We supply hand tools to cafes, food stalls and canteen kitchens, and many of them still cut their fries with a knife. We want a hand-worked lever cutter that stands on the counter and turns a whole potato into fries.

1. Volume is 1,500 a year. Factory cost is to stay under 100 euros.
2. It takes potatoes up to 85 mm long, stood on end, and 75 mm across. One pull cuts the whole potato into square strips no thicker than 10 mm.
3. The pull at the hand is at most 120 N when the potato resists with 300 N. Nothing may bend for good at 900 N, which we allow for dull edges.
4. It stands loose on the counter, within 320 mm deep by 250 mm wide. The handle may swing out over the front. The user's other hand may steady it, with no more than 150 N in a 300 N cut.
5. Height with the handle up is at most 820 mm, and mass at most 13 kg.
6. The strips drop into our standard bowl: 150 mm across the base, 180 mm across the rim, 100 mm high. It must go in and out from the front.
7. Let go, it comes back up by itself, ready for the next potato, without a hard knock.
8. Whatever touches potato comes off with ordinary hand tools for daily washing by hand, and goes back with nothing to adjust. It must meet food-contact rules.
9. A kitchen can renew blunt edges itself.

Our maker has turning, milling, grinding, gear cutting, welding, press work, tube bending and assembly. Outside suppliers cover forging, iron and light-metal casting, plastic and rubber moulding, laser cutting, springs, heat treatment, plating, painting and catalogue parts.

The designer's answer:

Two forces set this machine: 300 N at the potato in an ordinary cut, which the hand must manage with 120 N, and 900 N with dull edges, which the metal must survive. The first asks for a lever ratio of about 3.5, since springs and friction need a share too. An 85 mm potato standing on the edges asks for a stroke of about 100 mm.

**Keeping the pusher square to the blades**

The pusher has to carry the strips past the edges, so it needs fingers that enter the blade grid with about a millimetre to spare. The cheapest layout hangs it on a lever hinged at the column. With the potato 88 mm from that hinge, a 109 mm stroke swings the lever 38 degrees either side of level, and the pusher wanders 88 × (1 − cos 38°) = 19 mm. That can't enter a grid. A rack and pinion runs straight, but with the hand at 267 mm a ratio of 3.6 needs a pinion radius of 74 mm, and its teeth would sit open to starch.

I choose a carriage on two 13 mm rods, 76 mm apart, with the lever pivoted in the carriage. The lever's tail is tied to the table by two swinging links, 71 mm between centres. When the hand pulls forward, the links hold the tail down and the carriage pivot has to descend. The links swing back to take up the arc.

At mid-stroke the lever turns one radian per 96 mm of carriage travel. The grip therefore moves 267/96 = 2.8 mm square to the handle for each millimetre of stroke. The handle is then at 45 degrees, and with the carriage's own descent this makes √(2.0² + 3.0²) = 3.6. So 300 N costs 83 N, or 86 N at the worst, some 35 mm down, where the ratio is 3.5, and I estimate about 105 N with springs and greased friction. A longer handle would pull more easily, but 90 mm more would already break the 820 mm height limit.

The pusher overhangs the rods by 58.5 mm. If the lever pressed directly above the rods, 900 N would load the sleeve ends with 900 × 58.5/45 = 1,170 N. I move the pivot forward to 18.5 mm behind the pusher's centre, which brings the overhang's share down to 370 N over the two 45 mm sleeves.

**One column, and room for the bowl**

Front posts would stand in the bowl's way, so a single 28 mm column at the back carries an overhanging table. The cutting load closes through table, links, lever and carriage, and the column sees only the hand. With dull edges I allow 320 N there. Early in the cut of a long potato that is about 250 N forward, 580 mm above the lower socket, and 200 N down, 185 mm ahead: 182 N·m. At a groove the tube has a section modulus of 935 mm³, so the stress is about 195 MPa in S355.

The base is a ring whose opening grows from 164 to 167 mm. The bowl stands inside it with about 5 mm of play each way, and its rim still reaches past the window's corners. There are 227 mm between ring and grid frame to pass it through, lifted over the ring.

Base and table are grey iron, sand cast. At 1,500 a year patterns cost little, and a welded table would need sockets, bosses, lug and seat joined and then machined anyway, so the 100 euro limit speaks for casting. An aluminium base would save mass that I need against tipping. The carriage is cast iron too. The lever is ductile iron, because its socket is stretched by a pressed-in handle.

**The grid**

Eight blades each way at 9.5 mm pitch divide an 85 mm window into 81 cells, 8.7 to 9 mm wide. Seven blades would give strips of 9.9 mm, too near the limit. The blades are 0.8 × 10 mm hardened 420 stainless, half-lapped. Blades set in a slotted frame would need 32 ends fastened and would leave 32 slots for juice. I have the aluminium frame die cast round the blade ends instead, so the whole grid is the spare part. It pays for a die because it keeps selling.

The frame lies in a seat in the table, held by one M6 screw behind and two sloping nose screws that press it down and back. A skirt under it, 2.1 mm thick at the top and 1.5 mm at the bottom, lines the table's opening. That opening is milled with the seat to 92 mm, 1 mm clear of the skirt all round, so only the seat places the grid. The pusher is 6061 aluminium, milled, slotted both ways and anodised. Two pegs centre it in the carriage, and two M8 bolts hold it. Nothing needs setting.

The stroke ends when the sleeves land on the rod bosses. The pusher's face is then level with the blades' backs, with 1 mm left in its slots.

**Coming back up**

Two extension springs pull the lever's tail down, each with about 49 N at rest and 176 N at the bottom. Let go, the handle arrives with an estimated 2.8 J, so its heel lands on a bought polyurethane bumper, 13 mm across and 6 mm high, instead of on iron.

**Making and assembling**

Column and handle are turned from steel tube and chromed. The rods are turned, ground and hard chromed, the links laser cut, and the pins and nose screws turned. The grip is moulded rubber and the end plug brass. The other screws, nuts, washers, clip, hook pin, bumper and warning label are bought.

Column goes into base and is locked by its screw. Rods and hook pin go into the table, and the table onto the column. The carriage, with its bumper, slides onto the rods, and the links are pinned to the table. The lever, already carrying handle, grip and plug, is pinned to carriage and links. Then come springs, grid and pusher, and last the label, stuck to the base.

**Check against the brief**

1. Cost: not costed, so quotes for every piece must be set against the 100 euros before release. Sand castings, tube, laser-cut links and catalogue fasteners serve it, and only the grid frame needs a pressure die.
2. Potato and strips: met. The gap is 99 mm, the window 85 mm and the strips at most 9 mm.
3. Pull: not shown. I estimate about 105 N greased, but the friction is a guess, and dry pivots use up the whole margin. It has to be measured, and if it passes 120 N, pivots and sleeves need dry-running bushes, which aren't in the model yet. I also distrust the 300 N. It suits a single slow knife, and a whole grid may take 500 to 900 N, which would need about 160 to 300 N at the hand. A trial cut must settle this, and if it finds more than 300 N, the buyer must say what pull is allowed.
   Strength at 900 N: met for the column, at 195 MPa against a yield of 355 MPa, but not shown for the whole machine. The blades see about 215 MPa nominal at their notches, and about 370 MPa along the thin edges of the set that is notched in its backs. Hardened 420 should stand that, but I want a proof load on them. Every other part that carries the load still has to be worked out.
4. Space: met, 275 × 226 mm, counting the lever's tail as it swings. Steadying force: to be tested, estimated at 100 to 125 N for a 60 mm potato and about 140 N for an 85 mm one, whose cut begins with the handle higher. Unheld, the machine tips forward in the cut, and dull edges would need far more than 150 N. So a yellow warning label on the base, to the right of the bowl, tells the user to hold it through every cut, and to stop and change the grid when that hand can't keep the base down. If the trial cut finds 500 N or more with sharp edges, the warning won't do, and the machine can't stand loose. It would then need a clamp to the counter, which the model lacks and the buyer would have to accept.
5. Height and mass: met, 739 mm and 11.4 kg.
6. Bowl: met, though it has to be lifted over the 25 mm ring on its way in and out.
7. Return: met while pivots and rods are greased, when the springs have roughly 1.4 times what they need. Run dry, the pusher can stay down, so food grease belongs in the instructions. That case stays open until the bushes named under 3 let it rise without grease. Soft landing: to be tested on a first sample.
8. Washing: met for grid and pusher with a hexagon key, a screwdriver and a 13 mm spanner, though five screws a day is slow. The table's opening is only wiped in place, and strips and juice would touch it if the frame ended at its seat. The skirt therefore hangs 12 mm down, through the 9 mm of table and 3 mm past it, so that they touch only what comes off. It makes the die dearer. Food contact: to be tested, above all for the bare aluminium frame.
9. Edges: met. The kitchen changes the grid whole, which costs more than a single blade.

design.py (build123d, millimetres) builds the pieces and their assembly, and ends with product, the parts list, where each made piece names the folder of its shop programs. Its other words: bodies: what moves as one, the first standing still; joins: how the copies of a body hold; joints: a tree, each at 0 in the pose drawn; stops: copies that meet at the end of a range; loops: pins that close a linkage; springs: their two ends; order: each copy with the way it comes from, and how far; show: about six seconds of the product at work; carries: the load of its use; yearly: how many are made in a year; spec: the ratings, loads, sizes and flows of such a product; tolerances: datums, sizes and fits that matter, by piece.

FILE: design.py
"""Upright lever potato fry cutter. The column stands on the z axis and the table reaches toward +x."""
from itertools import accumulate
from math import acos, asin, atan2, cos, degrees, hypot, radians, sin, tan

from build123d import *


STOCK, DRAFT = 2, 2  # machining stock and draft of the iron castings
PRESS, HANDLE_PRESS, PLUG_PRESS = 0.03, 0.05, 0.06  # interference: ground in reamed, ground in bored, turned in bored
UP = (Align.CENTER, Align.CENTER, Align.MIN)
DOWN = (Align.CENTER, Align.CENTER, Align.MAX)

# Base
BASE_H, BASE_DRAFT = 25, 3
RING_X, RING_R = 103, 113
BOWL_X, BOWL_R = 116, 82
FEET = [(-34, 0), (-27, 93), (0, 93), (30, 66)]
STEP_R, STEP_Z = 26.5, 38
SOCKET_R, SOCKET_Z = 23.5, 65
RIB_X, RIB_R, RIB_H = -21.5, 8, 18
LABEL, LABEL_R, LABEL_T, LABEL_AT = (70, 14), 2, 0.5, (RING_X, 94.5)  # the warning, on the ring's flat top beside the bowl

# Column
COLUMN_D, COLUMN_WALL, COLUMN_L, COLUMN_Z = 28, 3, 254, 18
COLUMN_FIT, COLUMN_FIT_L = 27.9, 47.5  # the ends in the sockets
COLUMN_GROOVES, COLUMN_GROOVE_W, COLUMN_GROOVE_D = (-58, -43, -12, 0, 12, 43, 58), 1.6, 26.4
COLUMN_SCREW_L, BASE_SCREW_Z, TABLE_SCREW_Z = 16, 52, -24
FLAT_X, FLAT_W = -13, 10  # flats under the screws' tips keep the table over the ring

# Cutting set: origin in the middle of the window
GRID_X, PITCH, BLADE_COUNT = 88.5, 9.5, 8
WINDOW, WINDOW_R, WINDOW_WAIST = 85, 1.5, 14
BLADE_PLACES = [PITCH * (k - (BLADE_COUNT - 1) / 2) for k in range(BLADE_COUNT)]
BLADE_T, BLADE_H, BLADE_BEVEL = 0.8, 10, 7
BLADE_L = 92  # the ends are cast into the frame, and the grid is exchanged as one spare
NOTCH_W, NOTCH_R, LONG_NOTCH, CROSS_NOTCH = 1, 0.4, 4.6, 5.7  # half laps with round roots
FRAME_REAR, FRAME_FRONT, FRAME_W, FRAME_H, FRAME_R, FRAME_DRAFT = -47.5, 51.5, 100, 20, 6, 1.5
SKIRT, SKIRT_R, SKIRT_H, SKIRT_PLAY = 90, 4, 12, 1  # it keeps strips and juice off the table's opening
TONGUE_END, TONGUE_W, TONGUE_Z, TONGUE_SCREW_X, TONGUE_HOLE = -66, 46, 16, -56.5, 7
PILLAR_W, PILLAR_CORE, CORE_DRAFT, ROOT_R = 16, 7.4, 2.5, 0.6  # a cored pillar under the tongue takes the screw's load down to the frame's seat
GRID_SCREW_L = 30  # through the pillar and the table
PUSHER, PUSHER_H, PUSHER_R, SLOT_W, SLOT_H = 83, 18, 1.5, 3, BLADE_H + 1
PUSHER_BOLTS, PUSHER_BOLT_L = [(0, -30), (0, 30)], 12  # the pusher fits either way round
PEG_D, PEG_H = 12.9, 9  # two pegs on its back centre it in the carriage
PEG_TAP, PEG_DRILL = 12.5, 14.5  # their blind M8 holes end above the slots

# Nose screws: they slope down into dimples in the frame and wedge it onto its seat
JAM_Y, JAM_RISE, JAM_TIP = 3 * PITCH, 40, (48.5, 3)
JAM_SEAT, JAM_SPOT, JAM_L = 16.5, 21, 17.5
JAM_HEAD, DOG_D, DOG_L, DIMPLE_D = (18, 3), 4.6, 7, 5

# Table: origin on the column's axis, level with the grid's seat
TABLE_Z, TABLE_TOP, TABLE_UNDER, TABLE_SOCKET_R, TABLE_SOCKET_Z = 264, 18, -9, 24, -39
TABLE_BORE_Z = COLUMN_Z + COLUMN_L - TABLE_Z
TABLE_RIM = [(164, 0), (161, 32), (148, 57), (110, 69), (55, 65), (0, 55), (-40, 41), (-54, 0)]
TABLE_CROWN = [(146, 0), (145, 30), (139, 51), (108, 56), (55, 54), (0, 44), (-32, 31), (-44, 0)]
TABLE_BELLY = [(163, 0), (160, 31.5), (147, 56), (110, 68), (55, 62), (6, 46), (-24, 31), (-36, 0)]
SHOULDER = [(0, 0), (0.03, 0.25), (0.22, 0.53), (0.6, 0.83), (1, 1)]  # shares of the way from rim to crown, inward and upward
UNDERSIDE = [(0, 0), (0.3, 0.55), (1, 1)]
SEAT_PLAY, CHUTE = 0.4, 88  # the grid's seat, with room for its powder coat, and the opening under it as cast
RECESS, RECESS_Z, RECESS_SIZE, RECESS_ANGLE = (134, -70), 4, (30, 26, 10), 15
ROD_X, ROD_Y, BOSS_R, BOSS_Z = 30, 38, 12.5, 26
LUG_REAR, LUG_FRONT, LUG_W, LUG_Z, LUG_R = -14, 17, 50, 42, 16
LUG_FACE, LUG_SPOT, LINK_SLOT, LINK_SLOT_Z = 22.5, 14, 3.5, 19
SPRING_X, SPRING_Y = -28, 23.5
WELL_X, WELL_L, WELL_W = -29.5, 28, 25  # open wells, in which the springs' lower ends lean back
HOOK_Z, HOOK_PIN_L = -3, 60  # the lower hooks slip over the ends of a plain pin
HOOK_PRESS = 0.01  # the pin is m6, and its hole is reamed this much under size
HOOK_ENTRY = 10  # a notch under the far well's outer wall lets drill and pin in

# Guide rods
ROD_D, ROD_PLAY, ROD_L = 13, 0.08, 184
SPIGOT_D, SPIGOT_PLAY, SPIGOT_L, SPIGOT_BORE_L = 12, 0.02, 16, 17  # the spigot holds the rod upright
STUD_D, STUD_L, STUD_RELIEF = 10, 17, (7.8, 2.5)  # its M10 end screws into the table
ROD_RINGS, ROD_RING_W, ROD_RING_D = [4 + 2.5 * k for k in range(10)], 0.9, 11.8

# Carriage: origin on its underside, over the window's middle
CARRIAGE_Z, PLATE, PLATE_T = 399, 85, 8
SLEEVE_R, SLEEVE_H = 12, 45
EAR_REAR, EAR_FRONT, EAR_W, EAR_H, EAR_R, EAR_FACE, EAR_GAP = -38, -2, 43, 44, 16, 19, 14.3
WEBS, WEB_END = [(11, 43), (16, 34), (22, 15)], (-32, 14)  # thickness and height of the three tiers from sleeve to ear
SPOT_D, BOLT_SEAT = 16, PEG_H + 0.5
BUMPER_X, BUMPER_D, BUMPER_H = -34.5, 13, 6  # between the ears; it catches the lever when the handle is let go
STEM_D, STEM_L, STEM_HOLE = 5.3, 6, 5  # the bumper's stem is pushed into the plate
STROKE = CARRIAGE_Z - TABLE_Z - BOSS_Z  # until the sleeves land on the rod bosses
BLADE_Z = BOSS_Z - PUSHER_H  # the fingers then reach the blades' backs, and have pushed the chips out

# Lever and links: the lever's origin is its pivot
PIVOT_X, PIVOT_Z, PIVOT_D, PIVOT_PLAY = 70, 427, 8, 0.06
LINK_TOP, LINK_W, LINK_T = (3, 363), 16, 3
LINK_L, LINK_LEAN = 71, 2.5
LINK_X, LINK_FOOT = LINK_TOP[0] - LINK_L * sin(radians(LINK_LEAN)), LINK_TOP[1] - LINK_L * cos(radians(LINK_LEAN))
LINK_EYE, ANCHOR = (LINK_TOP[0] - PIVOT_X, LINK_TOP[1] - PIVOT_Z), (SPRING_X - PIVOT_X, -66)
LEVER_T, HUB_W, ANCHOR_W = 12, 14, 38
HEEL_Z = CARRIAGE_Z + PLATE_T + BUMPER_H - PIVOT_Z  # at rest the heel lies on the bumper
ARCH_BACK, ARCH_THROAT = [(4, 44), (-70, 22), (-108, -62)], [(-58, -63), (-47, -40), (-27, HEEL_Z)]
TAIL, CHIN = [(-108, -76), (-58, -74)], [(-13, HEEL_Z), (13, -12), (13, 30)]
LEVER_NECK, LEVER_PAD = [(-24, 20), (10, 20), (10, 42), (-24, 41)], [(-56, 17), (-26, 17), (-26, 39), (-56, 28)]
LEAN, HANDLE_OFFSET = 9.5, 5
CUP_R, CUP_FROM, CUP_TO = 15.5, 20, 47
CUP_BORE, CUP_DEPTH = 21, 23  # the handle is pressed in

# Handle, grip and plug
HANDLE_D, HANDLE_WALL, HANDLE_L = 22, 2.5, 266
GRIP_D, GRIP_L, GRIP_BORE, FLANGE_D, FLANGE_T, FLUTES = 35, 92, 21.6, 42, 6, 12
CAP_D, CAP_T = 27, 2
PLUG_D, PLUG_L = 17.5, 10

# Pins: the head across and high, then the lengths of the shank and of the end
MAIN_PIN = (15, 4.5, 2 * EAR_FACE + 0.2, 10)  # the nut tightens on the shoulder, not on the ears
FOOT_PIN = (12, 3, LUG_FACE + HUB_W / 2 + LINK_SLOT + 0.2, 8.2)
LINK_PIN = (12, 3, HUB_W + 2 * LINK_T + 0.4, 2.4)
RELIEF_D, RELIEF_W, DRIVER_SLOT = 4.5, 1.6, 1.5
WASHER_T = 1.6
CLIP_D, CLIP_T, CLIP_GROOVE = 6, 0.7, 0.8  # groove for a DIN 6799 clip
ANCHOR_PIN_L, ANCHOR_THREAD, HOOK_GROOVE = 54, 8.2, 3  # grooves for the springs' upper hooks
HOOK_D, ANCHOR_SEAT = 6, 8  # only the pin's middle is a press fit

# Springs: wound without initial tension; each pulls 50 N at rest and 175 N at the end of the stroke
SPRING_D, SPRING_WIRE, SPRING_COILS = 22, 2.8, 21
SPRING_FREE = SPRING_COILS * SPRING_WIRE + 2 * (SPRING_D - SPRING_WIRE)  # both lengths to the middle of the hooks' wire
SPRING_FOOT = TABLE_Z + HOOK_Z - (HOOK_D + SPRING_WIRE) / 2
SPRING_L = PIVOT_Z + ANCHOR[1] + (HOOK_D + SPRING_WIRE) / 2 - SPRING_FOOT

HANDLE_AXIS = Plane(Rot(0, LEAN, 0) * Pos(HANDLE_OFFSET, 0, 0))
JAM_AXES = [Plane(Pos(JAM_TIP[0], y, JAM_TIP[1]) * Rot(0, 90 - JAM_RISE, 0)) for y in (-JAM_Y, JAM_Y)]
COLUMN_MIDDLE = COLUMN_Z + COLUMN_L / 2
COLUMN_SCREWS = (BASE_SCREW_Z, TABLE_Z + TABLE_SCREW_Z)
LONG_BLADES = [Pos(0, y, BLADE_Z) * Rot(90, 0, 0) for y in BLADE_PLACES]
CROSS_BLADES = [Rot(0, 0, 90) * place for place in LONG_BLADES]
RODS = [(ROD_X, -ROD_Y), (ROD_X, ROD_Y)]
SLEEVES = [(x - GRID_X, y) for x, y in RODS]
CARRIAGE_PIVOT = (PIVOT_X - GRID_X, PIVOT_Z - CARRIAGE_Z)
LUG_PIVOT = (LINK_X, LINK_FOOT - TABLE_Z)


def both_sides(points):
    """An outline from its half on +y."""
    return [*points, *((x, -y) for x, y in reversed(points) if y)]


def post(radius, height, edge=2, root=3):
    """A round cast boss on z = 0: drafted, rounded at its top and blended at its root."""
    top = radius - height * tan(radians(DRAFT))
    with BuildPart() as boss:
        with BuildSketch(Plane.XZ) as side:
            Polygon((0, -1), (radius + root, -1), (radius + root, 0), (radius, 0), (top, height), (0, height), align=None)
            fillet(side.vertices().sort_by_distance((radius, 0, 0))[0], root)
            fillet(side.vertices().sort_by_distance((top, height, 0))[0], edge)
        revolve(axis=Axis.Z)
    return boss.part


def drill_point(across, length):
    """A round that stands on a 118 degree point."""
    cone = across / 2 / tan(radians(59))
    with BuildPart() as point:
        with BuildSketch(Plane.XZ):
            Polygon((0, 0), (across / 2, cone), (across / 2, length), (0, length), align=None)
        revolve(axis=Axis.Z)
    return point.part


def tapped_m6(length):
    """A blind M6 hole that rises from the end of its thread on z = 0."""
    with BuildPart() as hole:
        Cylinder(3, length, align=UP)
        add(Pos(0, 0, -3) * drill_point(5, 4))
    return hole.part


def base_casting():
    with BuildPart() as base:
        with BuildSketch(Plane.XY.offset(-STOCK)) as plan:
            with Locations((RING_X, 0)):
                Circle(RING_R)
            Polygon(*both_sides(FEET)[::-1], align=None)
            fillet(plan.vertices().filter_by(lambda v: v.X < RING_X), 12)
        extrude(amount=BASE_H + STOCK, taper=BASE_DRAFT)
        with Locations((BOWL_X, 0, -STOCK)):
            Cone(BOWL_R, BOWL_R + 1.5, BASE_H + STOCK, align=UP, mode=Mode.SUBTRACT)
        fillet(base.edges().group_by(Axis.Z)[-1], 2.5)
        add(Pos(0, 0, BASE_H) * post(STEP_R, STEP_Z - BASE_H, 1.5, 3))
        add(Pos(0, 0, STEP_Z) * post(SOCKET_R, SOCKET_Z + STOCK - STEP_Z, 3, 1))
        add(Pos(RIB_X, 0, BASE_H) * post(RIB_R, RIB_H, 3, 1))  # rib under the column screw
    return base.part


def make_base():
    with BuildPart() as base:
        add(base_casting())
        split(bisect_by=Plane.XY)
        split(bisect_by=Plane.XY.offset(SOCKET_Z), keep=Keep.BOTTOM)
        with Locations((0, 0, SOCKET_Z)):
            Hole(COLUMN_D / 2, SOCKET_Z - COLUMN_Z)
        with Locations(Plane.YZ * Pos(0, BASE_SCREW_Z)):
            Cylinder(4, 30, align=DOWN, mode=Mode.SUBTRACT)
    return base.part


def table_outline(toward, share, z):
    """A smooth section that lies a share of the way from the table's rim toward another outline."""
    rim = [Vector(point) for point in both_sides(TABLE_RIM)]
    points = [a + (Vector(b) - a) * share + Vector(0, 0, z) for a, b in zip(rim, both_sides(toward))]
    runs = accumulate(((b - a).length for a, b in zip(rim, rim[1:] + rim[:1])), initial=0)
    return Face(Wire([Edge.make_spline(points, periodic=True, parameters=list(runs))]))


def table_casting():
    with BuildPart() as table:
        loft([table_outline(TABLE_CROWN, share, TABLE_TOP * rise) for share, rise in SHOULDER])
        loft([table_outline(TABLE_BELLY, share, TABLE_UNDER * drop) for share, drop in UNDERSIDE])
        with BuildPart(mode=Mode.SUBTRACT) as recess:  # for the thumb
            with BuildSketch(Plane.XY.offset(RECESS_Z)):
                with Locations(RECESS):
                    RectangleRounded(*RECESS_SIZE, rotation=RECESS_ANGLE)
            extrude(amount=TABLE_TOP, taper=-10)
            fillet(recess.edges().group_by(Axis.Z)[0], 3)
        add(Pos(0, 0, TABLE_UNDER) * Rot(180, 0, 0) * post(TABLE_SOCKET_R, TABLE_UNDER - TABLE_SOCKET_Z + STOCK, 4, 3))
        for x, y in RODS:
            add(Pos(x, y, TABLE_TOP) * post(BOSS_R, BOSS_Z + STOCK - TABLE_TOP, 3, 1.5))
        with BuildPart() as lug:
            with BuildSketch(Plane.XY.offset(TABLE_TOP - 1)):
                with Locations(((LUG_REAR + LUG_FRONT) / 2, 0)):
                    RectangleRounded(LUG_FRONT - LUG_REAR, LUG_W, 5)
            extrude(amount=LUG_Z - TABLE_TOP + 1, taper=DRAFT)
            with BuildSketch(Plane.XZ) as side:
                Polygon((LUG_REAR, 0), (LUG_FRONT + 1, 0), (LUG_FRONT, LUG_Z), (LUG_REAR, LUG_Z), align=None)
                fillet(side.vertices().sort_by_distance((LUG_FRONT, LUG_Z, 0))[0], LUG_R)
            extrude(amount=LUG_W, both=True, mode=Mode.INTERSECT)
        crown = table.faces().sort_by_distance((SPRING_X, 0, TABLE_TOP))[0]
        fillet(crown.inner_wires().sort_by_distance((LUG_REAR, 0, TABLE_TOP))[0].edges(), 2.5)
        with BuildSketch() as chute:
            with Locations((GRID_X, 0)):
                RectangleRounded(CHUTE, CHUTE, 4)
            with Locations((WELL_X, -SPRING_Y), (WELL_X, SPRING_Y)):
                SlotOverall(WELL_L, WELL_W)
        for height in (BOSS_Z + STOCK, TABLE_UNDER - 4):
            extrude(chute.sketch, amount=height, taper=-DRAFT, mode=Mode.SUBTRACT)
    return table.part


def frame_plan(grow=0):
    with BuildSketch() as plan:
        with Locations(((FRAME_REAR + FRAME_FRONT) / 2, 0)):
            RectangleRounded(FRAME_FRONT - FRAME_REAR + 2 * grow, FRAME_W + 2 * grow, FRAME_R + grow)
    return plan.sketch


def tongue_plan(grow=0):
    with BuildSketch() as plan:
        with Locations((FRAME_REAR, 0)):
            RectangleRounded(2 * (FRAME_REAR - TONGUE_END + grow), TONGUE_W + 2 * grow, FRAME_R + grow)
    return plan.sketch


def skirt_plan(grow=0):
    with BuildSketch() as plan:
        RectangleRounded(SKIRT + 2 * grow, SKIRT + 2 * grow, SKIRT_R + grow)
    return plan.sketch


def pillar_plan(grow=0):
    with BuildSketch() as plan:
        SlotCenterPoint((FRAME_REAR, 0), (TONGUE_SCREW_X, 0), PILLAR_W + 2 * grow)
    return plan.sketch


def make_table():
    with BuildPart() as table:
        add(table_casting())
        with Locations((0, 0, TABLE_SOCKET_Z)):
            Cylinder(2 * TABLE_SOCKET_R, 2 * STOCK, align=DOWN, mode=Mode.SUBTRACT)
            Cylinder(COLUMN_D / 2, TABLE_BORE_Z - TABLE_SOCKET_Z, align=UP, mode=Mode.SUBTRACT)
        with Locations(*[(x, y, BOSS_Z) for x, y in RODS]):
            Cylinder(BOSS_R + 0.5, 2 * STOCK, align=UP, mode=Mode.SUBTRACT)
            Hole(SPIGOT_D / 2, SPIGOT_BORE_L)
            Hole(SPIGOT_D / 2 - 0.15, SPIGOT_BORE_L + 0.5)  # drilled past the reamer
            Hole(STUD_D / 2)
        for plan, z in ((frame_plan, 0), (pillar_plan, 0), (tongue_plan, TONGUE_Z - SEAT_PLAY)):  # the grid bears on one level; its tongue stands clear
            extrude(Pos(GRID_X, 0, z) * plan(SEAT_PLAY), amount=BOSS_Z, mode=Mode.SUBTRACT)
        extrude(Pos(GRID_X, 0, 2 * TABLE_UNDER) * skirt_plan(SKIRT_PLAY), amount=BOSS_Z, mode=Mode.SUBTRACT)  # the opening, milled with the seat
        with Locations((GRID_X + TONGUE_SCREW_X, 0)):
            Hole(3)
        with Locations(Pos(SPRING_X, 0, HOOK_Z) * Rot(-90, 0, 0)):
            Cylinder((HOOK_D - HOOK_PRESS) / 2, 2 * SPRING_Y, mode=Mode.SUBTRACT)
        with BuildSketch(Plane.XZ.offset(-SPRING_Y)):
            SlotCenterPoint((SPRING_X, TABLE_UNDER), (SPRING_X, HOOK_Z), HOOK_ENTRY)
        extrude(amount=-30, mode=Mode.SUBTRACT)
        with Locations(Plane.YZ * Pos(0, TABLE_SCREW_Z)):
            Cylinder(4, 30, align=DOWN, mode=Mode.SUBTRACT)
        with Locations(*[(LINK_X, side * (HUB_W + LINK_SLOT) / 2, LINK_SLOT_Z) for side in (-1, 1)]):
            Box(50, LINK_SLOT, 30, align=UP, mode=Mode.SUBTRACT)
        with Locations(Pos(LINK_X, LUG_FACE, LUG_PIVOT[1]) * Rot(-90, 0, 0)):
            Cylinder(LUG_SPOT / 2, 5, align=UP, mode=Mode.SUBTRACT)
            Hole(PIVOT_D / 2, LUG_FACE + HUB_W / 2 + LINK_SLOT)
            add(Pos(0, 0, 0.2 - FOOT_PIN[2] - FOOT_PIN[3] - 1.5) * tapped_m6(10), mode=Mode.SUBTRACT)
        for axis in JAM_AXES:
            with Locations(Pos(GRID_X, 0, 0) * axis.location):
                Cylinder(3, JAM_SEAT, align=UP, mode=Mode.SUBTRACT)
                with Locations((0, 0, JAM_SEAT)):
                    Cylinder(JAM_SPOT / 2, 20, align=UP, mode=Mode.SUBTRACT)
    return table.part


def make_column():
    with BuildPart() as column:
        Cylinder(COLUMN_FIT / 2, COLUMN_L)
        Cylinder(COLUMN_D / 2, COLUMN_L - 2 * COLUMN_FIT_L)
        chamfer(column.edges().group_by(Axis.Z)[0] + column.edges().group_by(Axis.Z)[-1], 1)
        with BuildSketch(Plane.XZ):
            with Locations(*[(COLUMN_GROOVE_D / 2, z) for z in COLUMN_GROOVES]):
                Rectangle(2, COLUMN_GROOVE_W, align=(Align.MIN, Align.CENTER))
        revolve(axis=Axis.Z, mode=Mode.SUBTRACT)
        Hole(COLUMN_D / 2 - COLUMN_WALL)
        with Locations(*[(FLAT_X, 0, z - COLUMN_MIDDLE) for z in COLUMN_SCREWS]):
            Box(COLUMN_D, COLUMN_D, FLAT_W, align=(Align.MAX, Align.CENTER, Align.CENTER), mode=Mode.SUBTRACT)
    return column.part


def make_rod():
    with BuildPart() as rod:
        Cylinder((ROD_D - ROD_PLAY) / 2, ROD_L, align=UP)
        chamfer(rod.edges().group_by(Axis.Z)[-1], 1)
        Cylinder((SPIGOT_D - SPIGOT_PLAY) / 2, SPIGOT_L, align=DOWN)
        add(Pos(0, 0, -SPIGOT_L) * Rot(180, 0, 0) * thread_end(STUD_L, STUD_D, STUD_RELIEF, 1))
        with BuildSketch(Plane.XZ):
            with Locations(*[(ROD_RING_D / 2, ROD_L - z) for z in ROD_RINGS]):
                Rectangle(2, ROD_RING_W, align=(Align.MIN, Align.CENTER))
        revolve(axis=Axis.Z, mode=Mode.SUBTRACT)
    return rod.part

def carriage_casting():
    floor = Plane.XY.offset(-STOCK)
    with BuildPart() as carriage:
        with BuildSketch(floor):
            RectangleRounded(PLATE, PLATE, 5)
        extrude(amount=PLATE_T + STOCK, taper=DRAFT)
        fillet(carriage.edges().group_by(Axis.Z)[-1], 1.5)
        with BuildPart() as ears:
            with BuildSketch(floor):
                with Locations(((EAR_REAR + EAR_FRONT) / 2, 0)):
                    RectangleRounded(EAR_FRONT - EAR_REAR, EAR_W, 7)
            extrude(amount=EAR_H + STOCK, taper=DRAFT)
            fillet(ears.edges().group_by(Axis.Z)[-1], 2)
            with BuildSketch(Plane.XZ) as side:  # rounded in front, where the handle's socket swings over
                Polygon((EAR_REAR - 5, -5), (EAR_FRONT + 2, -5), (EAR_FRONT, EAR_H + 0.5), (EAR_REAR - 5, EAR_H + 0.5), align=None)
                fillet(side.vertices().sort_by_distance((EAR_FRONT, EAR_H, 0))[0], EAR_R)
            extrude(amount=EAR_W, both=True, mode=Mode.INTERSECT)
        fillet(carriage.faces().filter_by(Plane.XY).sort_by(Axis.Z)[1].inner_wires()[0].edges(), 2)
        for (x, y), side in zip(SLEEVES, (-1, 1)):
            way = Vector(WEB_END[0] - x, side * WEB_END[1] - y)
            for thick, high in WEBS:
                with BuildPart() as web:
                    with BuildSketch(floor):
                        with Locations(Pos(x, y) * Rot(0, 0, degrees(atan2(way.Y, way.X)))):
                            Rectangle(way.length, thick, align=(Align.MIN, Align.CENTER))
                    extrude(amount=high + STOCK, taper=DRAFT)
                    fillet(web.edges().group_by(Axis.Z)[-1], 2)
            with BuildPart() as sleeve:
                with Locations((x, y, -STOCK)):
                    Cone(SLEEVE_R + 0.6, SLEEVE_R - 0.6, SLEEVE_H + STOCK, align=UP)
                fillet(sleeve.edges().group_by(Axis.Z)[-1], 1.5)
        with Locations(*[(x, y, PLATE_T) for x, y in PUSHER_BOLTS]):  # pads under the bolts' washers
            add(post(SPOT_D / 2 - 0.2, BOLT_SEAT + STOCK - PLATE_T, 1, 2))
    return carriage.part


def make_carriage():
    with BuildPart() as carriage:
        add(carriage_casting())
        split(bisect_by=Plane.XY)
        with Locations(*SLEEVES):
            Hole(ROD_D / 2)
        with Locations(*[(x, y, BOLT_SEAT) for x, y in PUSHER_BOLTS]):
            Hole(ROD_D / 2)
            Cylinder(SPOT_D / 2, PLATE_T, align=UP, mode=Mode.SUBTRACT)
        with Locations((EAR_REAR, 0, PLATE_T)):
            Box(100, EAR_GAP, EAR_H, align=UP, mode=Mode.SUBTRACT)
        with Locations((BUMPER_X, 0, PLATE_T)):
            Hole(STEM_HOLE / 2)
        with Locations(Pos(CARRIAGE_PIVOT[0], 0, CARRIAGE_PIVOT[1]) * Rot(90, 0, 0)):
            Hole(PIVOT_D / 2)
            with Locations((0, 0, EAR_FACE + 5), (0, 0, -EAR_FACE - 5)):
                Cylinder(SPOT_D / 2, 10, mode=Mode.SUBTRACT)
    return carriage.part

def lever_casting():
    with BuildPart() as lever:
        with BuildSketch(Plane.XZ) as arch:
            with BuildLine():
                ThreePointArc(*ARCH_BACK)
                Polyline(ARCH_BACK[-1], *TAIL, ARCH_THROAT[0])
                ThreePointArc(*ARCH_THROAT)
                Polyline(ARCH_THROAT[-1], *CHIN, ARCH_BACK[0])
            make_face()
            fillet([arch.vertices().sort_by_distance(corner)[0] for corner in (*TAIL, CHIN[1])], 8)
        extrude(amount=LEVER_T / 2, both=True, taper=4)
        fillet([edge for face in lever.faces().filter_by(Plane.XZ) for edge in face.edges()], 1.5)
        for outline, high in ((LEVER_NECK, 4), (LEVER_PAD, 1.5)):
            for side in (-1, 1):
                with BuildSketch(Plane.XZ.offset(side * (LEVER_T / 2 - 1))) as raised:
                    Polygon(*outline, align=None)
                    fillet(raised.vertices(), 4)
                extrude(amount=side * (high + 1), taper=30)
        for (x, z), radius, width in (((0, 0), 10, HUB_W), (LINK_EYE, 7, HUB_W), (ANCHOR, 8, ANCHOR_W)):
            boss = post(radius, (width - LEVER_T) / 2 + STOCK, 0.8, 1.2)
            add([Pos(x, side * LEVER_T / 2, z) * Rot(-90 * side, 0, 0) * boss for side in (-1, 1)])
        with BuildPart(mode=Mode.PRIVATE) as cup:
            with BuildSketch(Plane.XZ) as half:
                Polygon((0, CUP_FROM - 0.8), (CUP_R, CUP_FROM + 0.4), (CUP_R, CUP_TO + STOCK - 0.4), (0, CUP_TO + STOCK + 0.8), align=None)
                fillet(half.vertices().group_by(Axis.X)[-1], 3)
            revolve(axis=Axis.Z)
        add(HANDLE_AXIS * cup.part)
    return lever.part


def make_lever():
    with BuildPart() as lever:
        add(lever_casting())
        for at, width in (((0, 0), HUB_W), (LINK_EYE, HUB_W), (ANCHOR, ANCHOR_W)):
            with Locations(Plane.XZ * Pos(*at)):
                Hole(PIVOT_D / 2)
                with Locations((0, 0, width / 2 + 5), (0, 0, -width / 2 - 5)):
                    Cylinder(12, 10, mode=Mode.SUBTRACT)
        with Locations(HANDLE_AXIS.offset(CUP_TO)):
            Cylinder(CUP_R + 1, 10, align=UP, mode=Mode.SUBTRACT)
            Hole(CUP_BORE / 2, CUP_DEPTH)
    return lever.part


def make_handle():
    with BuildPart() as handle:
        Cylinder(HANDLE_D / 2, HANDLE_L, align=UP)
        Cylinder((CUP_BORE + HANDLE_PRESS) / 2, CUP_DEPTH - 1, align=DOWN)
        chamfer(handle.edges().group_by(Axis.Z)[0] + handle.edges().group_by(Axis.Z)[-1], 0.5)
        Hole(HANDLE_D / 2 - HANDLE_WALL)
        with Locations((0, 0, HANDLE_L)):
            Hole(PLUG_D / 2, PLUG_L + 2)
    return handle.part


def make_grip():
    with BuildPart() as grip:
        with Locations((0, 0, FLANGE_T / 2)):
            Cone(GRIP_D / 2, GRIP_D / 2 - 1, GRIP_L - FLANGE_T / 2, align=UP)
        fillet(grip.edges().group_by(Axis.Z)[-1], 2.5)
        with BuildPart(mode=Mode.PRIVATE) as flute:
            Cylinder(2.5, GRIP_L, align=UP)  # runs out in the rounded end, to draw from the mould
            fillet(flute.edges().group_by(Axis.Z)[0], 2.4)
        with PolarLocations(GRIP_D / 2 + 1, FLUTES):
            add(Pos(0, 0, FLANGE_T + 1) * Rot(0, -0.65, 0) * flute.part, mode=Mode.SUBTRACT)
        with BuildPart() as flange:
            Cylinder(FLANGE_D / 2, FLANGE_T, align=UP)
            fillet(flange.edges().filter_by(GeomType.CIRCLE), 2.8)
        Hole(GRIP_BORE / 2)
    return grip.part


def make_plug():
    with BuildPart() as plug:
        Cylinder(CAP_D / 2, CAP_T, align=UP)
        Cylinder((PLUG_D + PLUG_PRESS) / 2, PLUG_L, align=DOWN)
        chamfer(plug.edges().group_by(Axis.Z)[0] + plug.edges().group_by(Axis.Z)[-1], 0.8)
    return plug.part


def make_link():
    with BuildPart() as link:
        with BuildSketch():
            SlotCenterToCenter(LINK_L, LINK_W)
            with GridLocations(LINK_L, 0, 2, 1):
                Circle(PIVOT_D / 2, mode=Mode.SUBTRACT)
        extrude(amount=LINK_T)
    return link.part


def slotted_head(across, high):
    with BuildPart() as head:
        Cylinder(across / 2, high, align=UP)
        fillet(head.edges().group_by(Axis.Z)[-1], high - 1)
        with Locations((0, 0, high)):
            Box(across, DRIVER_SLOT, DRIVER_SLOT, align=DOWN, mode=Mode.SUBTRACT)
    return head.part


def thread_end(length, d=6, relief=(RELIEF_D, RELIEF_W), lead=0.7):
    """A threaded end that rises from a shoulder on z = 0."""
    neck, width = relief
    with BuildPart() as end:
        with Locations((0, 0, width)):
            Cylinder(d / 2, length - width, align=UP)
        chamfer(end.edges().group_by(Axis.Z)[-1], lead)
        Cylinder(neck / 2, width, align=UP)
    return end.part


def pivot_pin(across, high, shank, end):
    with BuildPart() as pin:
        add(slotted_head(across, high))
        Cylinder((PIVOT_D - PIVOT_PLAY) / 2, shank, align=DOWN)
        add(Pos(0, 0, -shank) * Rot(180, 0, 0) * thread_end(end))
    return pin.part


def make_main_pin():
    return pivot_pin(*MAIN_PIN)


def make_link_pin():
    across, high, shank, end = LINK_PIN
    with BuildPart() as pin:
        add(slotted_head(across, high))
        Cylinder((PIVOT_D - PIVOT_PLAY) / 2, shank + end, align=DOWN)
        chamfer(pin.edges().group_by(Axis.Z)[0], 0.5)
        with BuildSketch(Plane.XZ):
            with Locations((CLIP_D / 2, -shank)):
                Rectangle(2, CLIP_GROOVE, align=(Align.MIN, Align.MAX))
        revolve(axis=Axis.Z, mode=Mode.SUBTRACT)
    return pin.part


def make_foot_pin():
    return pivot_pin(*FOOT_PIN)


def make_anchor_pin():
    with BuildPart() as pin:
        Cylinder((PIVOT_D - PIVOT_PLAY) / 2, ANCHOR_PIN_L)
        Cylinder((PIVOT_D + PRESS) / 2, ANCHOR_SEAT)
        add(Pos(0, 0, ANCHOR_PIN_L / 2) * thread_end(ANCHOR_THREAD))
        add(Rot(180, 0, 0) * Pos(0, 0, ANCHOR_PIN_L / 2) * thread_end(ANCHOR_THREAD))
        with BuildSketch(Plane.XZ):
            with Locations((HOOK_D / 2, -SPRING_Y), (HOOK_D / 2, SPRING_Y)):
                Rectangle(2, HOOK_GROOVE, align=(Align.MIN, Align.CENTER))
        revolve(axis=Axis.Z, mode=Mode.SUBTRACT)
    return pin.part


def make_nose_screw():
    with BuildPart() as screw:
        add(slotted_head(*JAM_HEAD))
        add(Rot(180, 0, 0) * thread_end(JAM_L - DOG_L))
        add(Pos(0, 0, -JAM_L) * drill_point(DOG_D, DOG_L))
    return screw.part


def make_pusher():
    with BuildPart() as pusher:
        with BuildSketch():
            RectangleRounded(PUSHER, PUSHER, PUSHER_R)
        extrude(amount=PUSHER_H)
        with BuildSketch():
            with GridLocations(0, PITCH, 1, BLADE_COUNT):
                Rectangle(PUSHER, SLOT_W)
            with GridLocations(PITCH, 0, BLADE_COUNT, 1):
                Rectangle(SLOT_W, PUSHER)
        extrude(amount=SLOT_H, mode=Mode.SUBTRACT)
        with Locations(*[(x, y, PUSHER_H + PEG_H) for x, y in PUSHER_BOLTS]):
            Cylinder(PEG_D / 2, PEG_H, align=DOWN)
            Hole(4, PEG_TAP)
            Hole(3.4, PEG_DRILL)
    return pusher.part


def blade_strip():
    """A blade in the flat, with its edge toward +y."""
    bevel = BLADE_T / 2 / tan(radians(BLADE_BEVEL))
    with BuildPart() as strip:
        with BuildSketch(Plane.YZ):
            Polygon((0, -BLADE_T / 2), (BLADE_H - bevel, -BLADE_T / 2), (BLADE_H, 0), (BLADE_H - bevel, BLADE_T / 2), (0, BLADE_T / 2), align=None)
        extrude(amount=BLADE_L / 2, both=True)
    return strip.part


def blade(notch, mouth):
    with BuildPart() as notched:
        add(blade_strip())
        with BuildSketch():
            with Locations(*[(x, mouth) for x in BLADE_PLACES]):
                RectangleRounded(NOTCH_W, 2 * notch, NOTCH_R)
        extrude(amount=BLADE_T, both=True, mode=Mode.SUBTRACT)
    return notched.part


def make_long_blade():
    return blade(LONG_NOTCH, 0)


def make_cross_blade():
    return blade(CROSS_NOTCH, BLADE_H)


def frame_casting():
    with BuildPart() as frame:
        with BuildSketch(Plane.XY.offset(TONGUE_Z)):
            add(frame_plan())
            add(tongue_plan())
        extrude(amount=FRAME_H - TONGUE_Z, taper=FRAME_DRAFT)
        fillet(frame.edges().group_by(Axis.Z)[-1], 1)
        under = Plane.XY.offset(TONGUE_Z).rotated((180, 0, 0))
        with BuildSketch(under):
            add(pillar_plan())
        extrude(amount=TONGUE_Z, taper=FRAME_DRAFT)
        with BuildSketch(under):
            with Locations((TONGUE_SCREW_X, 0)):
                Circle(PILLAR_CORE / 2)
        extrude(amount=TONGUE_Z, taper=-CORE_DRAFT, mode=Mode.SUBTRACT)
        core_end, ceiling = frame.faces().filter_by(Plane.XY).group_by(Axis.Z)[1].sort_by(SortBy.AREA)
        fillet(core_end.edges() + ceiling.inner_wires()[0].edges(), ROOT_R)
        extrude(under * frame_plan(), amount=TONGUE_Z, taper=FRAME_DRAFT)
        extrude(Plane.XY.rotated((180, 0, 0)) * skirt_plan(), amount=SKIRT_H, taper=FRAME_DRAFT)
        with BuildSketch(Plane.XY.offset(WINDOW_WAIST)):
            RectangleRounded(WINDOW, WINDOW, WINDOW_R)
        extrude(amount=FRAME_H + SKIRT_H, both=True, taper=-FRAME_DRAFT, mode=Mode.SUBTRACT)
        with Locations(*LONG_BLADES, *CROSS_BLADES):
            add(blade_strip(), mode=Mode.SUBTRACT)
    return frame.part


def make_grid_frame():
    with BuildPart() as frame:
        add(frame_casting())
        with Locations((TONGUE_SCREW_X, 0)):
            Hole(TONGUE_HOLE / 2)
        with Locations(*JAM_AXES):
            add(drill_point(DIMPLE_D, 10), mode=Mode.SUBTRACT)
    return frame.part


def make_spring():
    hook = (SPRING_D - SPRING_WIRE) / 2
    with BuildPart() as spring:
        with BuildSketch(Plane.XY.offset(SPRING_L / 2)):
            Circle(SPRING_D / 2)
            Circle(SPRING_D / 2 - SPRING_WIRE, mode=Mode.SUBTRACT)
        extrude(amount=SPRING_L / 2 - 2 * hook + 1.5 * SPRING_WIRE, both=True)
        with Locations((0, 0, hook), (0, 0, SPRING_L - hook)):
            Torus(hook, SPRING_WIRE / 2, rotation=(90, 0, 0))
        Cylinder(SPRING_D, SPRING_L, align=UP, mode=Mode.INTERSECT)
    return spring.part


# Standard parts


def screw_shank(d, length):
    with BuildPart() as stem:
        Cylinder(d / 2, length, align=DOWN)
        chamfer(stem.edges().group_by(Axis.Z)[0], 0.6)
    return stem.part


def hexagon(flats, high):
    with BuildPart() as hexa:
        Cylinder(flats / 3**0.5, high, align=UP)
        chamfer(hexa.edges().filter_by(GeomType.CIRCLE), 0.075 * flats)
        with BuildSketch():
            RegularPolygon(flats / 2, 6, major_radius=False)
        extrude(amount=high, mode=Mode.INTERSECT)
    return hexa.part


def make_pusher_bolt():
    with BuildPart() as bolt:
        add([hexagon(13, 5.3), screw_shank(8, PUSHER_BOLT_L)])
    return bolt.part


def make_column_screw():
    with BuildPart() as screw:
        Cylinder(6.5, 5, align=UP)
        fillet(screw.edges().group_by(Axis.Z)[-1], 1.5)
        with Locations((0, 0, 5)):
            Box(13, 2, 2, align=DOWN, mode=Mode.SUBTRACT)
        add(screw_shank(8, COLUMN_SCREW_L))
    return screw.part


def make_grid_screw():
    with BuildPart() as screw:
        Cylinder(5.25, 3.3, align=UP)
        fillet(screw.edges().group_by(Axis.Z)[-1], 2.8)
        with BuildSketch(Plane.XY.offset(3.3)):
            RegularPolygon(2, 6, major_radius=False)
        extrude(amount=-2.1, mode=Mode.SUBTRACT)
        add(screw_shank(6, GRID_SCREW_L))
    return screw.part


def make_hook_pin():
    with BuildPart() as pin:
        Cylinder(HOOK_D / 2, HOOK_PIN_L, align=UP)
        chamfer(pin.edges().filter_by(GeomType.CIRCLE), 0.6)
    return pin.part


def make_bumper():
    with BuildPart() as bumper:
        Cylinder(BUMPER_D / 2, BUMPER_H, align=UP)
        Cylinder(STEM_D / 2, STEM_L, align=DOWN)
        chamfer(bumper.edges().group_by(Axis.Z)[0], 0.8)
    return bumper.part


def make_lock_nut():
    with BuildPart() as nut:
        add(hexagon(10, 5.2))
        with Locations((0, 0, 5.2)):
            Cone(4.7, 4, 1.8, align=UP)
        Hole(3)
    return nut.part


def make_dome_nut():
    with BuildPart() as nut:
        add(hexagon(10, 4.8))
        Cylinder(4.75, 7.25, align=UP)
        with Locations((0, 0, 7.25)):
            Sphere(4.75, arc_size1=0, align=UP)
        Cylinder(3, 7.2, align=UP, mode=Mode.SUBTRACT)
    return nut.part


def make_clip():
    with BuildPart() as clip:
        Cylinder(6, CLIP_T, align=UP)
        Hole(CLIP_D / 2)
        Box(6, 5.3, CLIP_T, align=(Align.MAX, Align.CENTER, Align.MIN), mode=Mode.SUBTRACT)
    return clip.part


def flat_washer(bore, across):
    with BuildPart() as washer:
        Cylinder(across / 2, WASHER_T, align=UP)
        Hole(bore / 2)
    return washer.part


def make_washer():
    return flat_washer(6.4, 12)


def make_bolt_washer():
    return flat_washer(8.4, 16)


def make_warning_label():
    with BuildPart() as label:
        with BuildSketch():
            RectangleRounded(*LABEL, LABEL_R)
        extrude(amount=LABEL_T)
    return label.part


if __name__ == "__main__":
    grid, lever, carriage = Pos(GRID_X, 0, TABLE_Z), Pos(PIVOT_X, 0, PIVOT_Z), Pos(GRID_X, 0, CARRIAGE_Z)
    handle = lever * HANDLE_AXIS.offset(CUP_TO).location
    eye, anchor = lever * Pos(LINK_EYE[0], 0, LINK_EYE[1]), lever * Pos(ANCHOR[0], 0, ANCHOR[1])
    near, far, rear = Rot(90, 0, 0), Rot(-90, 0, 0), Rot(0, -90, 0)
    rod, link, spring, long_blade, cross_blade = make_rod(), make_link(), make_spring(), make_long_blade(), make_cross_blade()
    column_screw, nose_screw, bolt = make_column_screw(), make_nose_screw(), make_pusher_bolt()
    dome_nut, washer, bolt_washer = make_dome_nut(), make_washer(), make_bolt_washer()
    shoulder, anchor_ends = lever * far * Pos(0, 0, MAIN_PIN[2] - EAR_FACE), [anchor * side * Pos(0, 0, ANCHOR_PIN_L / 2) for side in (near, far)]
    assembly = Compound(children=[
        Pos(0, 0, 0) * make_base(),  # Base-1
        Pos(*LABEL_AT, BASE_H) * make_warning_label(),  # Warning label-1
        Pos(0, 0, COLUMN_MIDDLE) * make_column(),  # Column-1
        *[Pos(FLAT_X - COLUMN_SCREW_L, 0, z) * rear * column_screw for z in COLUMN_SCREWS],  # Column screw
        Pos(0, 0, TABLE_Z) * make_table(),  # Table-1
        *[Pos(x, y, TABLE_Z + BOSS_Z) * rod for x, y in RODS],  # Guide rod
        grid * make_grid_frame(),  # Grid frame-1
        *[grid * place * long_blade for place in LONG_BLADES],  # Long blade
        *[grid * place * cross_blade for place in CROSS_BLADES],  # Cross blade
        grid * Pos(TONGUE_SCREW_X, 0, FRAME_H) * make_grid_screw(),  # Grid screw-1
        *[grid * axis.offset(JAM_L).location * nose_screw for axis in JAM_AXES],  # Nose screw
        carriage * make_carriage(),  # Carriage-1
        carriage * Pos(BUMPER_X, 0, PLATE_T) * make_bumper(),  # Bumper-1
        carriage * Pos(0, 0, -PUSHER_H) * make_pusher(),  # Pusher-1
        *[carriage * Pos(x, y, BOLT_SEAT) * bolt_washer for x, y in PUSHER_BOLTS],  # Bolt washer
        *[carriage * Pos(x, y, BOLT_SEAT + WASHER_T) * bolt for x, y in PUSHER_BOLTS],  # Pusher bolt
        lever * make_lever(),  # Lever-1
        handle * make_handle(),  # Handle-1
        handle * Pos(0, 0, HANDLE_L - GRIP_L) * make_grip(),  # Grip-1
        handle * Pos(0, 0, HANDLE_L) * make_plug(),  # End plug-1
        lever * near * Pos(0, 0, EAR_FACE) * Rot(0, 0, 55) * make_main_pin(),  # Main pin-1
        *[place * washer for place in (shoulder, *anchor_ends)],  # Washer
        shoulder * Pos(0, 0, WASHER_T) * make_lock_nut(),  # Lock nut-1
        *[Pos(LINK_X, 0, LINK_FOOT) * Rot(0, LINK_LEAN, 0) * Pos(0, 0, LINK_L / 2) * side * Pos(0, 0, HUB_W / 2 + 0.1) * Rot(0, 0, 90) * link for side in (near, far)],  # Link
        eye * near * Pos(0, 0, LINK_PIN[2] / 2) * make_link_pin(),  # Link pin-1
        eye * far * Pos(0, 0, LINK_PIN[2] / 2 + 0.05) * make_clip(),  # Clip-1
        Pos(LINK_X, LUG_FACE + 0.2, LINK_FOOT) * far * make_foot_pin(),  # Foot pin-1
        anchor * near * make_anchor_pin(),  # Anchor pin-1
        *[end * Pos(0, 0, WASHER_T) * dome_nut for end in anchor_ends],  # Dome nut
        Pos(SPRING_X, -HOOK_PIN_L / 2, TABLE_Z + HOOK_Z) * far * make_hook_pin(),  # Hook pin-1
        *[Pos(SPRING_X, y, SPRING_FOOT) * spring for y in (-SPRING_Y, SPRING_Y)],  # Spring
    ])


def lever_angle(drop):
    """The direction from the eye in the lever's tail to its pivot, with the carriage so far down."""
    dx, dz, arm = PIVOT_X - LINK_X, PIVOT_Z - drop - LINK_FOOT, hypot(*LINK_EYE)
    span = hypot(dx, dz)
    return degrees(atan2(dz, dx) - acos((arm**2 + span**2 - LINK_L**2) / (2 * arm * span)))


def made(folder, material, finish, **more):
    return {"folder": folder, "material": material, "finish": finish, **more}


def copies(name, count):
    return [f"{name}-{k + 1}" for k in range(count)]


def put(names, way=None, travel=None):
    return {"put": [names] if isinstance(names, str) else names, **({"from": way, "travel": travel} if way else {})}


def thread(male, start, end, d=6, pitch=1):
    return {"male": male, "d": d, "pitch": pitch, "from": list(start), "to": list(end)}

SWING = lever_angle(0) - lever_angle(STROKE)
LINK_SWING = LINK_LEAN + degrees(asin((hypot(*LINK_EYE) + LINK_X - PIVOT_X) / LINK_L))  # furthest back when eye and pivot are level
RED = "#c4121c paint"
ABOVE, BELOW, NEAR, FAR, BEHIND = [0, 0, 1], [0, 0, -1], [0, -1, 0], [0, 1, 0], [-1, 0, 0]
ALONG_HANDLE, ALONG_JAM = list(HANDLE_AXIS.z_dir), list(JAM_AXES[0].z_dir)
BLADES = copies("Long blade", BLADE_COUNT), copies("Cross blade", BLADE_COUNT)

product = {
    "name": "Upright lever potato fry cutter",
    "yearly": 1500,
    "pieces": {
        "Base": made("base", "cast iron", RED),
        "Column": made("column", "structural steel S355", "chrome"),
        "Table": made("table", "cast iron", RED, threads=[thread(False, (LINK_X, -HUB_W / 2 - LINK_SLOT, LUG_PIVOT[1]), (LINK_X, -19, LUG_PIVOT[1]))]
                      + [thread(False, axis.offset(8).origin + (GRID_X, 0, 0), axis.offset(JAM_SEAT).origin + (GRID_X, 0, 0)) for axis in JAM_AXES]
                      + [thread(False, (x, y, BOSS_Z - SPIGOT_BORE_L), (x, y, TABLE_UNDER), STUD_D, 1.5) for x, y in RODS]),
        "Guide rod": made("guide_rod", "steel C45", "chrome", threads=[thread(True, (0, 0, -SPIGOT_L - STUD_RELIEF[1]), (0, 0, -SPIGOT_L - STUD_L), STUD_D, 1.5)]),
        "Grid frame": made("grid_frame", "aluminium A380", "aluminium"),
        "Long blade": made("long_blade", "stainless steel 420", "stainless steel"),
        "Cross blade": made("cross_blade", "stainless steel 420", "stainless steel"),
        "Nose screw": made("nose_screw", "stainless steel 303", "stainless steel", threads=[thread(True, (0, 0, -RELIEF_W), (0, 0, DOG_L - JAM_L))]),
        "Carriage": made("carriage", "cast iron", RED),
        "Pusher": made("pusher", "aluminium 6061-T6", "aluminium", threads=[thread(False, (x, y, PUSHER_H + PEG_H), (x, y, PUSHER_H + PEG_H - PEG_TAP), 8, 1.25) for x, y in PUSHER_BOLTS]),
        "Lever": made("lever", "ductile iron", RED),
        "Handle": made("handle", "structural steel S355", "chrome"),
        "Grip": made("grip", "rubber EPDM", "black rubber"),
        "End plug": made("end_plug", "brass C360", "brass"),
        "Link": made("link", "mild steel S235", "zinc steel"),
        "Main pin": made("main_pin", "alloy steel 42CrMo4", "zinc steel"),
        "Link pin": made("link_pin", "steel C45", "zinc steel"),
        "Foot pin": made("foot_pin", "steel C45", "zinc steel", threads=[thread(True, (0, 0, -FOOT_PIN[2] - RELIEF_W), (0, 0, -FOOT_PIN[2] - FOOT_PIN[3]))]),
        "Anchor pin": made("anchor_pin", "steel C45", "zinc steel"),
        "Spring": made("spring", "spring steel", "zinc steel"),
        "Column screw": {"bought": "slotted cheese head screw ISO 1207 M8x16", "material": "steel 8.8", "finish": "zinc steel", "grams": 10, "threads": [thread(True, (0, 0, 0), (0, 0, -COLUMN_SCREW_L), 8, 1.25)]},
        "Pusher bolt": {"bought": f"ISO4017 M8x{PUSHER_BOLT_L}", "finish": "stainless steel"},
        "Bolt washer": {"bought": "ISO7089 M8", "finish": "stainless steel"},
        "Grid screw": {"bought": f"ISO7380 M6x{GRID_SCREW_L}", "finish": "stainless steel"},
        "Hook pin": {"bought": f"ISO2338 {HOOK_D}x{HOOK_PIN_L}", "finish": "stainless steel"},
        "Bumper": {"bought": f"polyurethane stem bumper {BUMPER_D} x {BUMPER_H} for a {STEM_HOLE} mm hole, 90 Shore A", "material": "TPU", "finish": "black rubber", "grams": 1},

        "Lock nut": {"bought": "ISO7040 M6", "finish": "stainless steel"},
        "Dome nut": {"bought": "DIN1587 M6", "finish": "stainless steel"},
        "Clip": {"bought": "DIN6799 6", "finish": "stainless steel"},
        "Washer": {"bought": "ISO7089 M6", "finish": "stainless steel"},
        "Warning label": {"bought": f"printed self-adhesive label {LABEL[0]} x {LABEL[1]} x {LABEL_T}: HOLD DOWN IN EVERY CUT / BASE LIFTS? STOP, CHANGE GRID", "material": "stainless steel 304", "finish": "#f2b800 paint", "grams": 4},
    },
    "bodies": {
        "frame": ["Base-1"],
        "carriage": ["Carriage-1", "Bumper-1", "Pusher-1", *copies("Bolt washer", 2), *copies("Pusher bolt", 2), "Main pin-1", "Washer-1", "Lock nut-1"],
        "lever": ["Lever-1", "Handle-1", "Grip-1", "End plug-1", "Anchor pin-1", "Washer-2", "Washer-3", *copies("Dome nut", 2)],
        "links": [*copies("Link", 2), "Link pin-1", "Clip-1"],
    },
    "joins": [
        ["Hook pin-1", "Table-1", "press"], ["Bumper-1", "Carriage-1", "press"],
        ["Handle-1", "Lever-1", "press"], ["Grip-1", "Handle-1", "press"], ["End plug-1", "Handle-1", "press"], ["Anchor pin-1", "Lever-1", "press"],
        ["Clip-1", "Link pin-1", "snap"],
        ["Warning label-1", "Base-1", "glue"],
        *[["Grid frame-1", blade, "overmould"] for blade in BLADES[0] + BLADES[1]],
        *[[screw, "Table-1", "glue"] for screw in ("Foot pin-1", *copies("Guide rod", 2))],  # thread locker
    ],
    "joints": [
        {"name": "stroke", "type": "slide", "on": "frame", "moves": "carriage", "at": [ROD_X, 0, CARRIAGE_Z], "axis": BELOW, "range": [0, STROKE]},
        {"name": "pull", "type": "hinge", "on": "carriage", "moves": "lever", "at": [PIVOT_X, 0, PIVOT_Z], "axis": FAR, "range": [0, SWING]},
        {"name": "swing", "type": "hinge", "on": "frame", "moves": "links", "at": [LINK_X, 0, LINK_FOOT], "axis": NEAR, "range": [0, LINK_SWING]},
    ],
    "loops": [{"between": ["links", "lever"], "at": [LINK_TOP[0], 0, LINK_TOP[1]], "axis": FAR}],
    "stops": [
        {"joint": "stroke", "at": STROKE, "between": ["Carriage-1", "Table-1"]},
        {"joint": "pull", "at": 0, "between": ["Lever-1", "Bumper-1"]},
    ],
    "springs": [{"copy": copy, "from": ["frame", [SPRING_X, y, SPRING_FOOT]], "to": ["lever", [SPRING_X, y, SPRING_FOOT + SPRING_L]]} for copy, y in zip(copies("Spring", 2), (-SPRING_Y, SPRING_Y))],
    "order": [
        put("Base-1"), put("Column-1", ABOVE, 60), put("Column screw-1", BEHIND, 20),
        {"group": "table", "steps": [put("Table-1"), put(copies("Guide rod", 2), ABOVE, 40), put("Hook pin-1", FAR, 80)]},
        put("@table", ABOVE, 60), put("Column screw-2", BEHIND, 20),
        {"group": "slide", "steps": [put("Carriage-1"), put("Bumper-1", ABOVE, 50)]},
        put("@slide", ABOVE, 90),
        put(copies("Link", 2), ABOVE, 30), put("Foot pin-1", FAR, 50),
        {"group": "arm", "steps": [put("Lever-1"), put("Anchor pin-1", NEAR, 70), put("Handle-1", ALONG_HANDLE, 30), put("Grip-1", ALONG_HANDLE, 100), put("End plug-1", ALONG_HANDLE, 20)]},
        put("@arm", ABOVE, 130),
        put("Main pin-1", NEAR, 60), put("Washer-1", FAR, 15), put("Lock nut-1", FAR, 15),
        put("Link pin-1", NEAR, 40), put("Clip-1", [1, 0, 0], 14),
        put("Spring-1", NEAR, 30), put("Washer-2", NEAR, 15), put("Dome nut-1", NEAR, 15),
        put("Spring-2", FAR, 30), put("Washer-3", FAR, 15), put("Dome nut-2", FAR, 15),
        {"group": "grid", "steps": [put(BLADES[1]), put(BLADES[0], ABOVE, 20), put("Grid frame-1", ABOVE, 25)]},  # the frame is cast round the crossed blades
        put("@grid", ABOVE, 30), put("Grid screw-1", ABOVE, GRID_SCREW_L + 10), put(copies("Nose screw", 2), ALONG_JAM, 25),
        put("Pusher-1", BELOW, 20), put(copies("Bolt washer", 2), ABOVE, 40), put(copies("Pusher bolt", 2), ABOVE, 50),
        put("Warning label-1", ABOVE, 20),
    ],
    "show": [{"move": {"pull": SWING}, "seconds": 1.8}, {"move": {"pull": 0}, "seconds": 1.2}] * 2,
    "carries": [{"on": BLADES[0][2:6] + BLADES[1][2:6], "newtons": 900}],  # dull edges; shared by the middle four blades each way
    "tolerances": {"Table": {"features": [{"at": [SPRING_X, 0, HOOK_Z], "size": "H6"}]}},  # the hook pin's hole
    "spec": {
        "size": [None, None, 740],
        "loads": [{"on": "Pusher-1", "newtons": 900, "way": ABOVE}, {"joint": "pull", "newtons": 320}],  # dull edges, and the pull that they take
        "work": [{"drive": "pull", "by": "arm", "out": "stroke", "travel": STROKE, "newtons": 295}],
    },
}
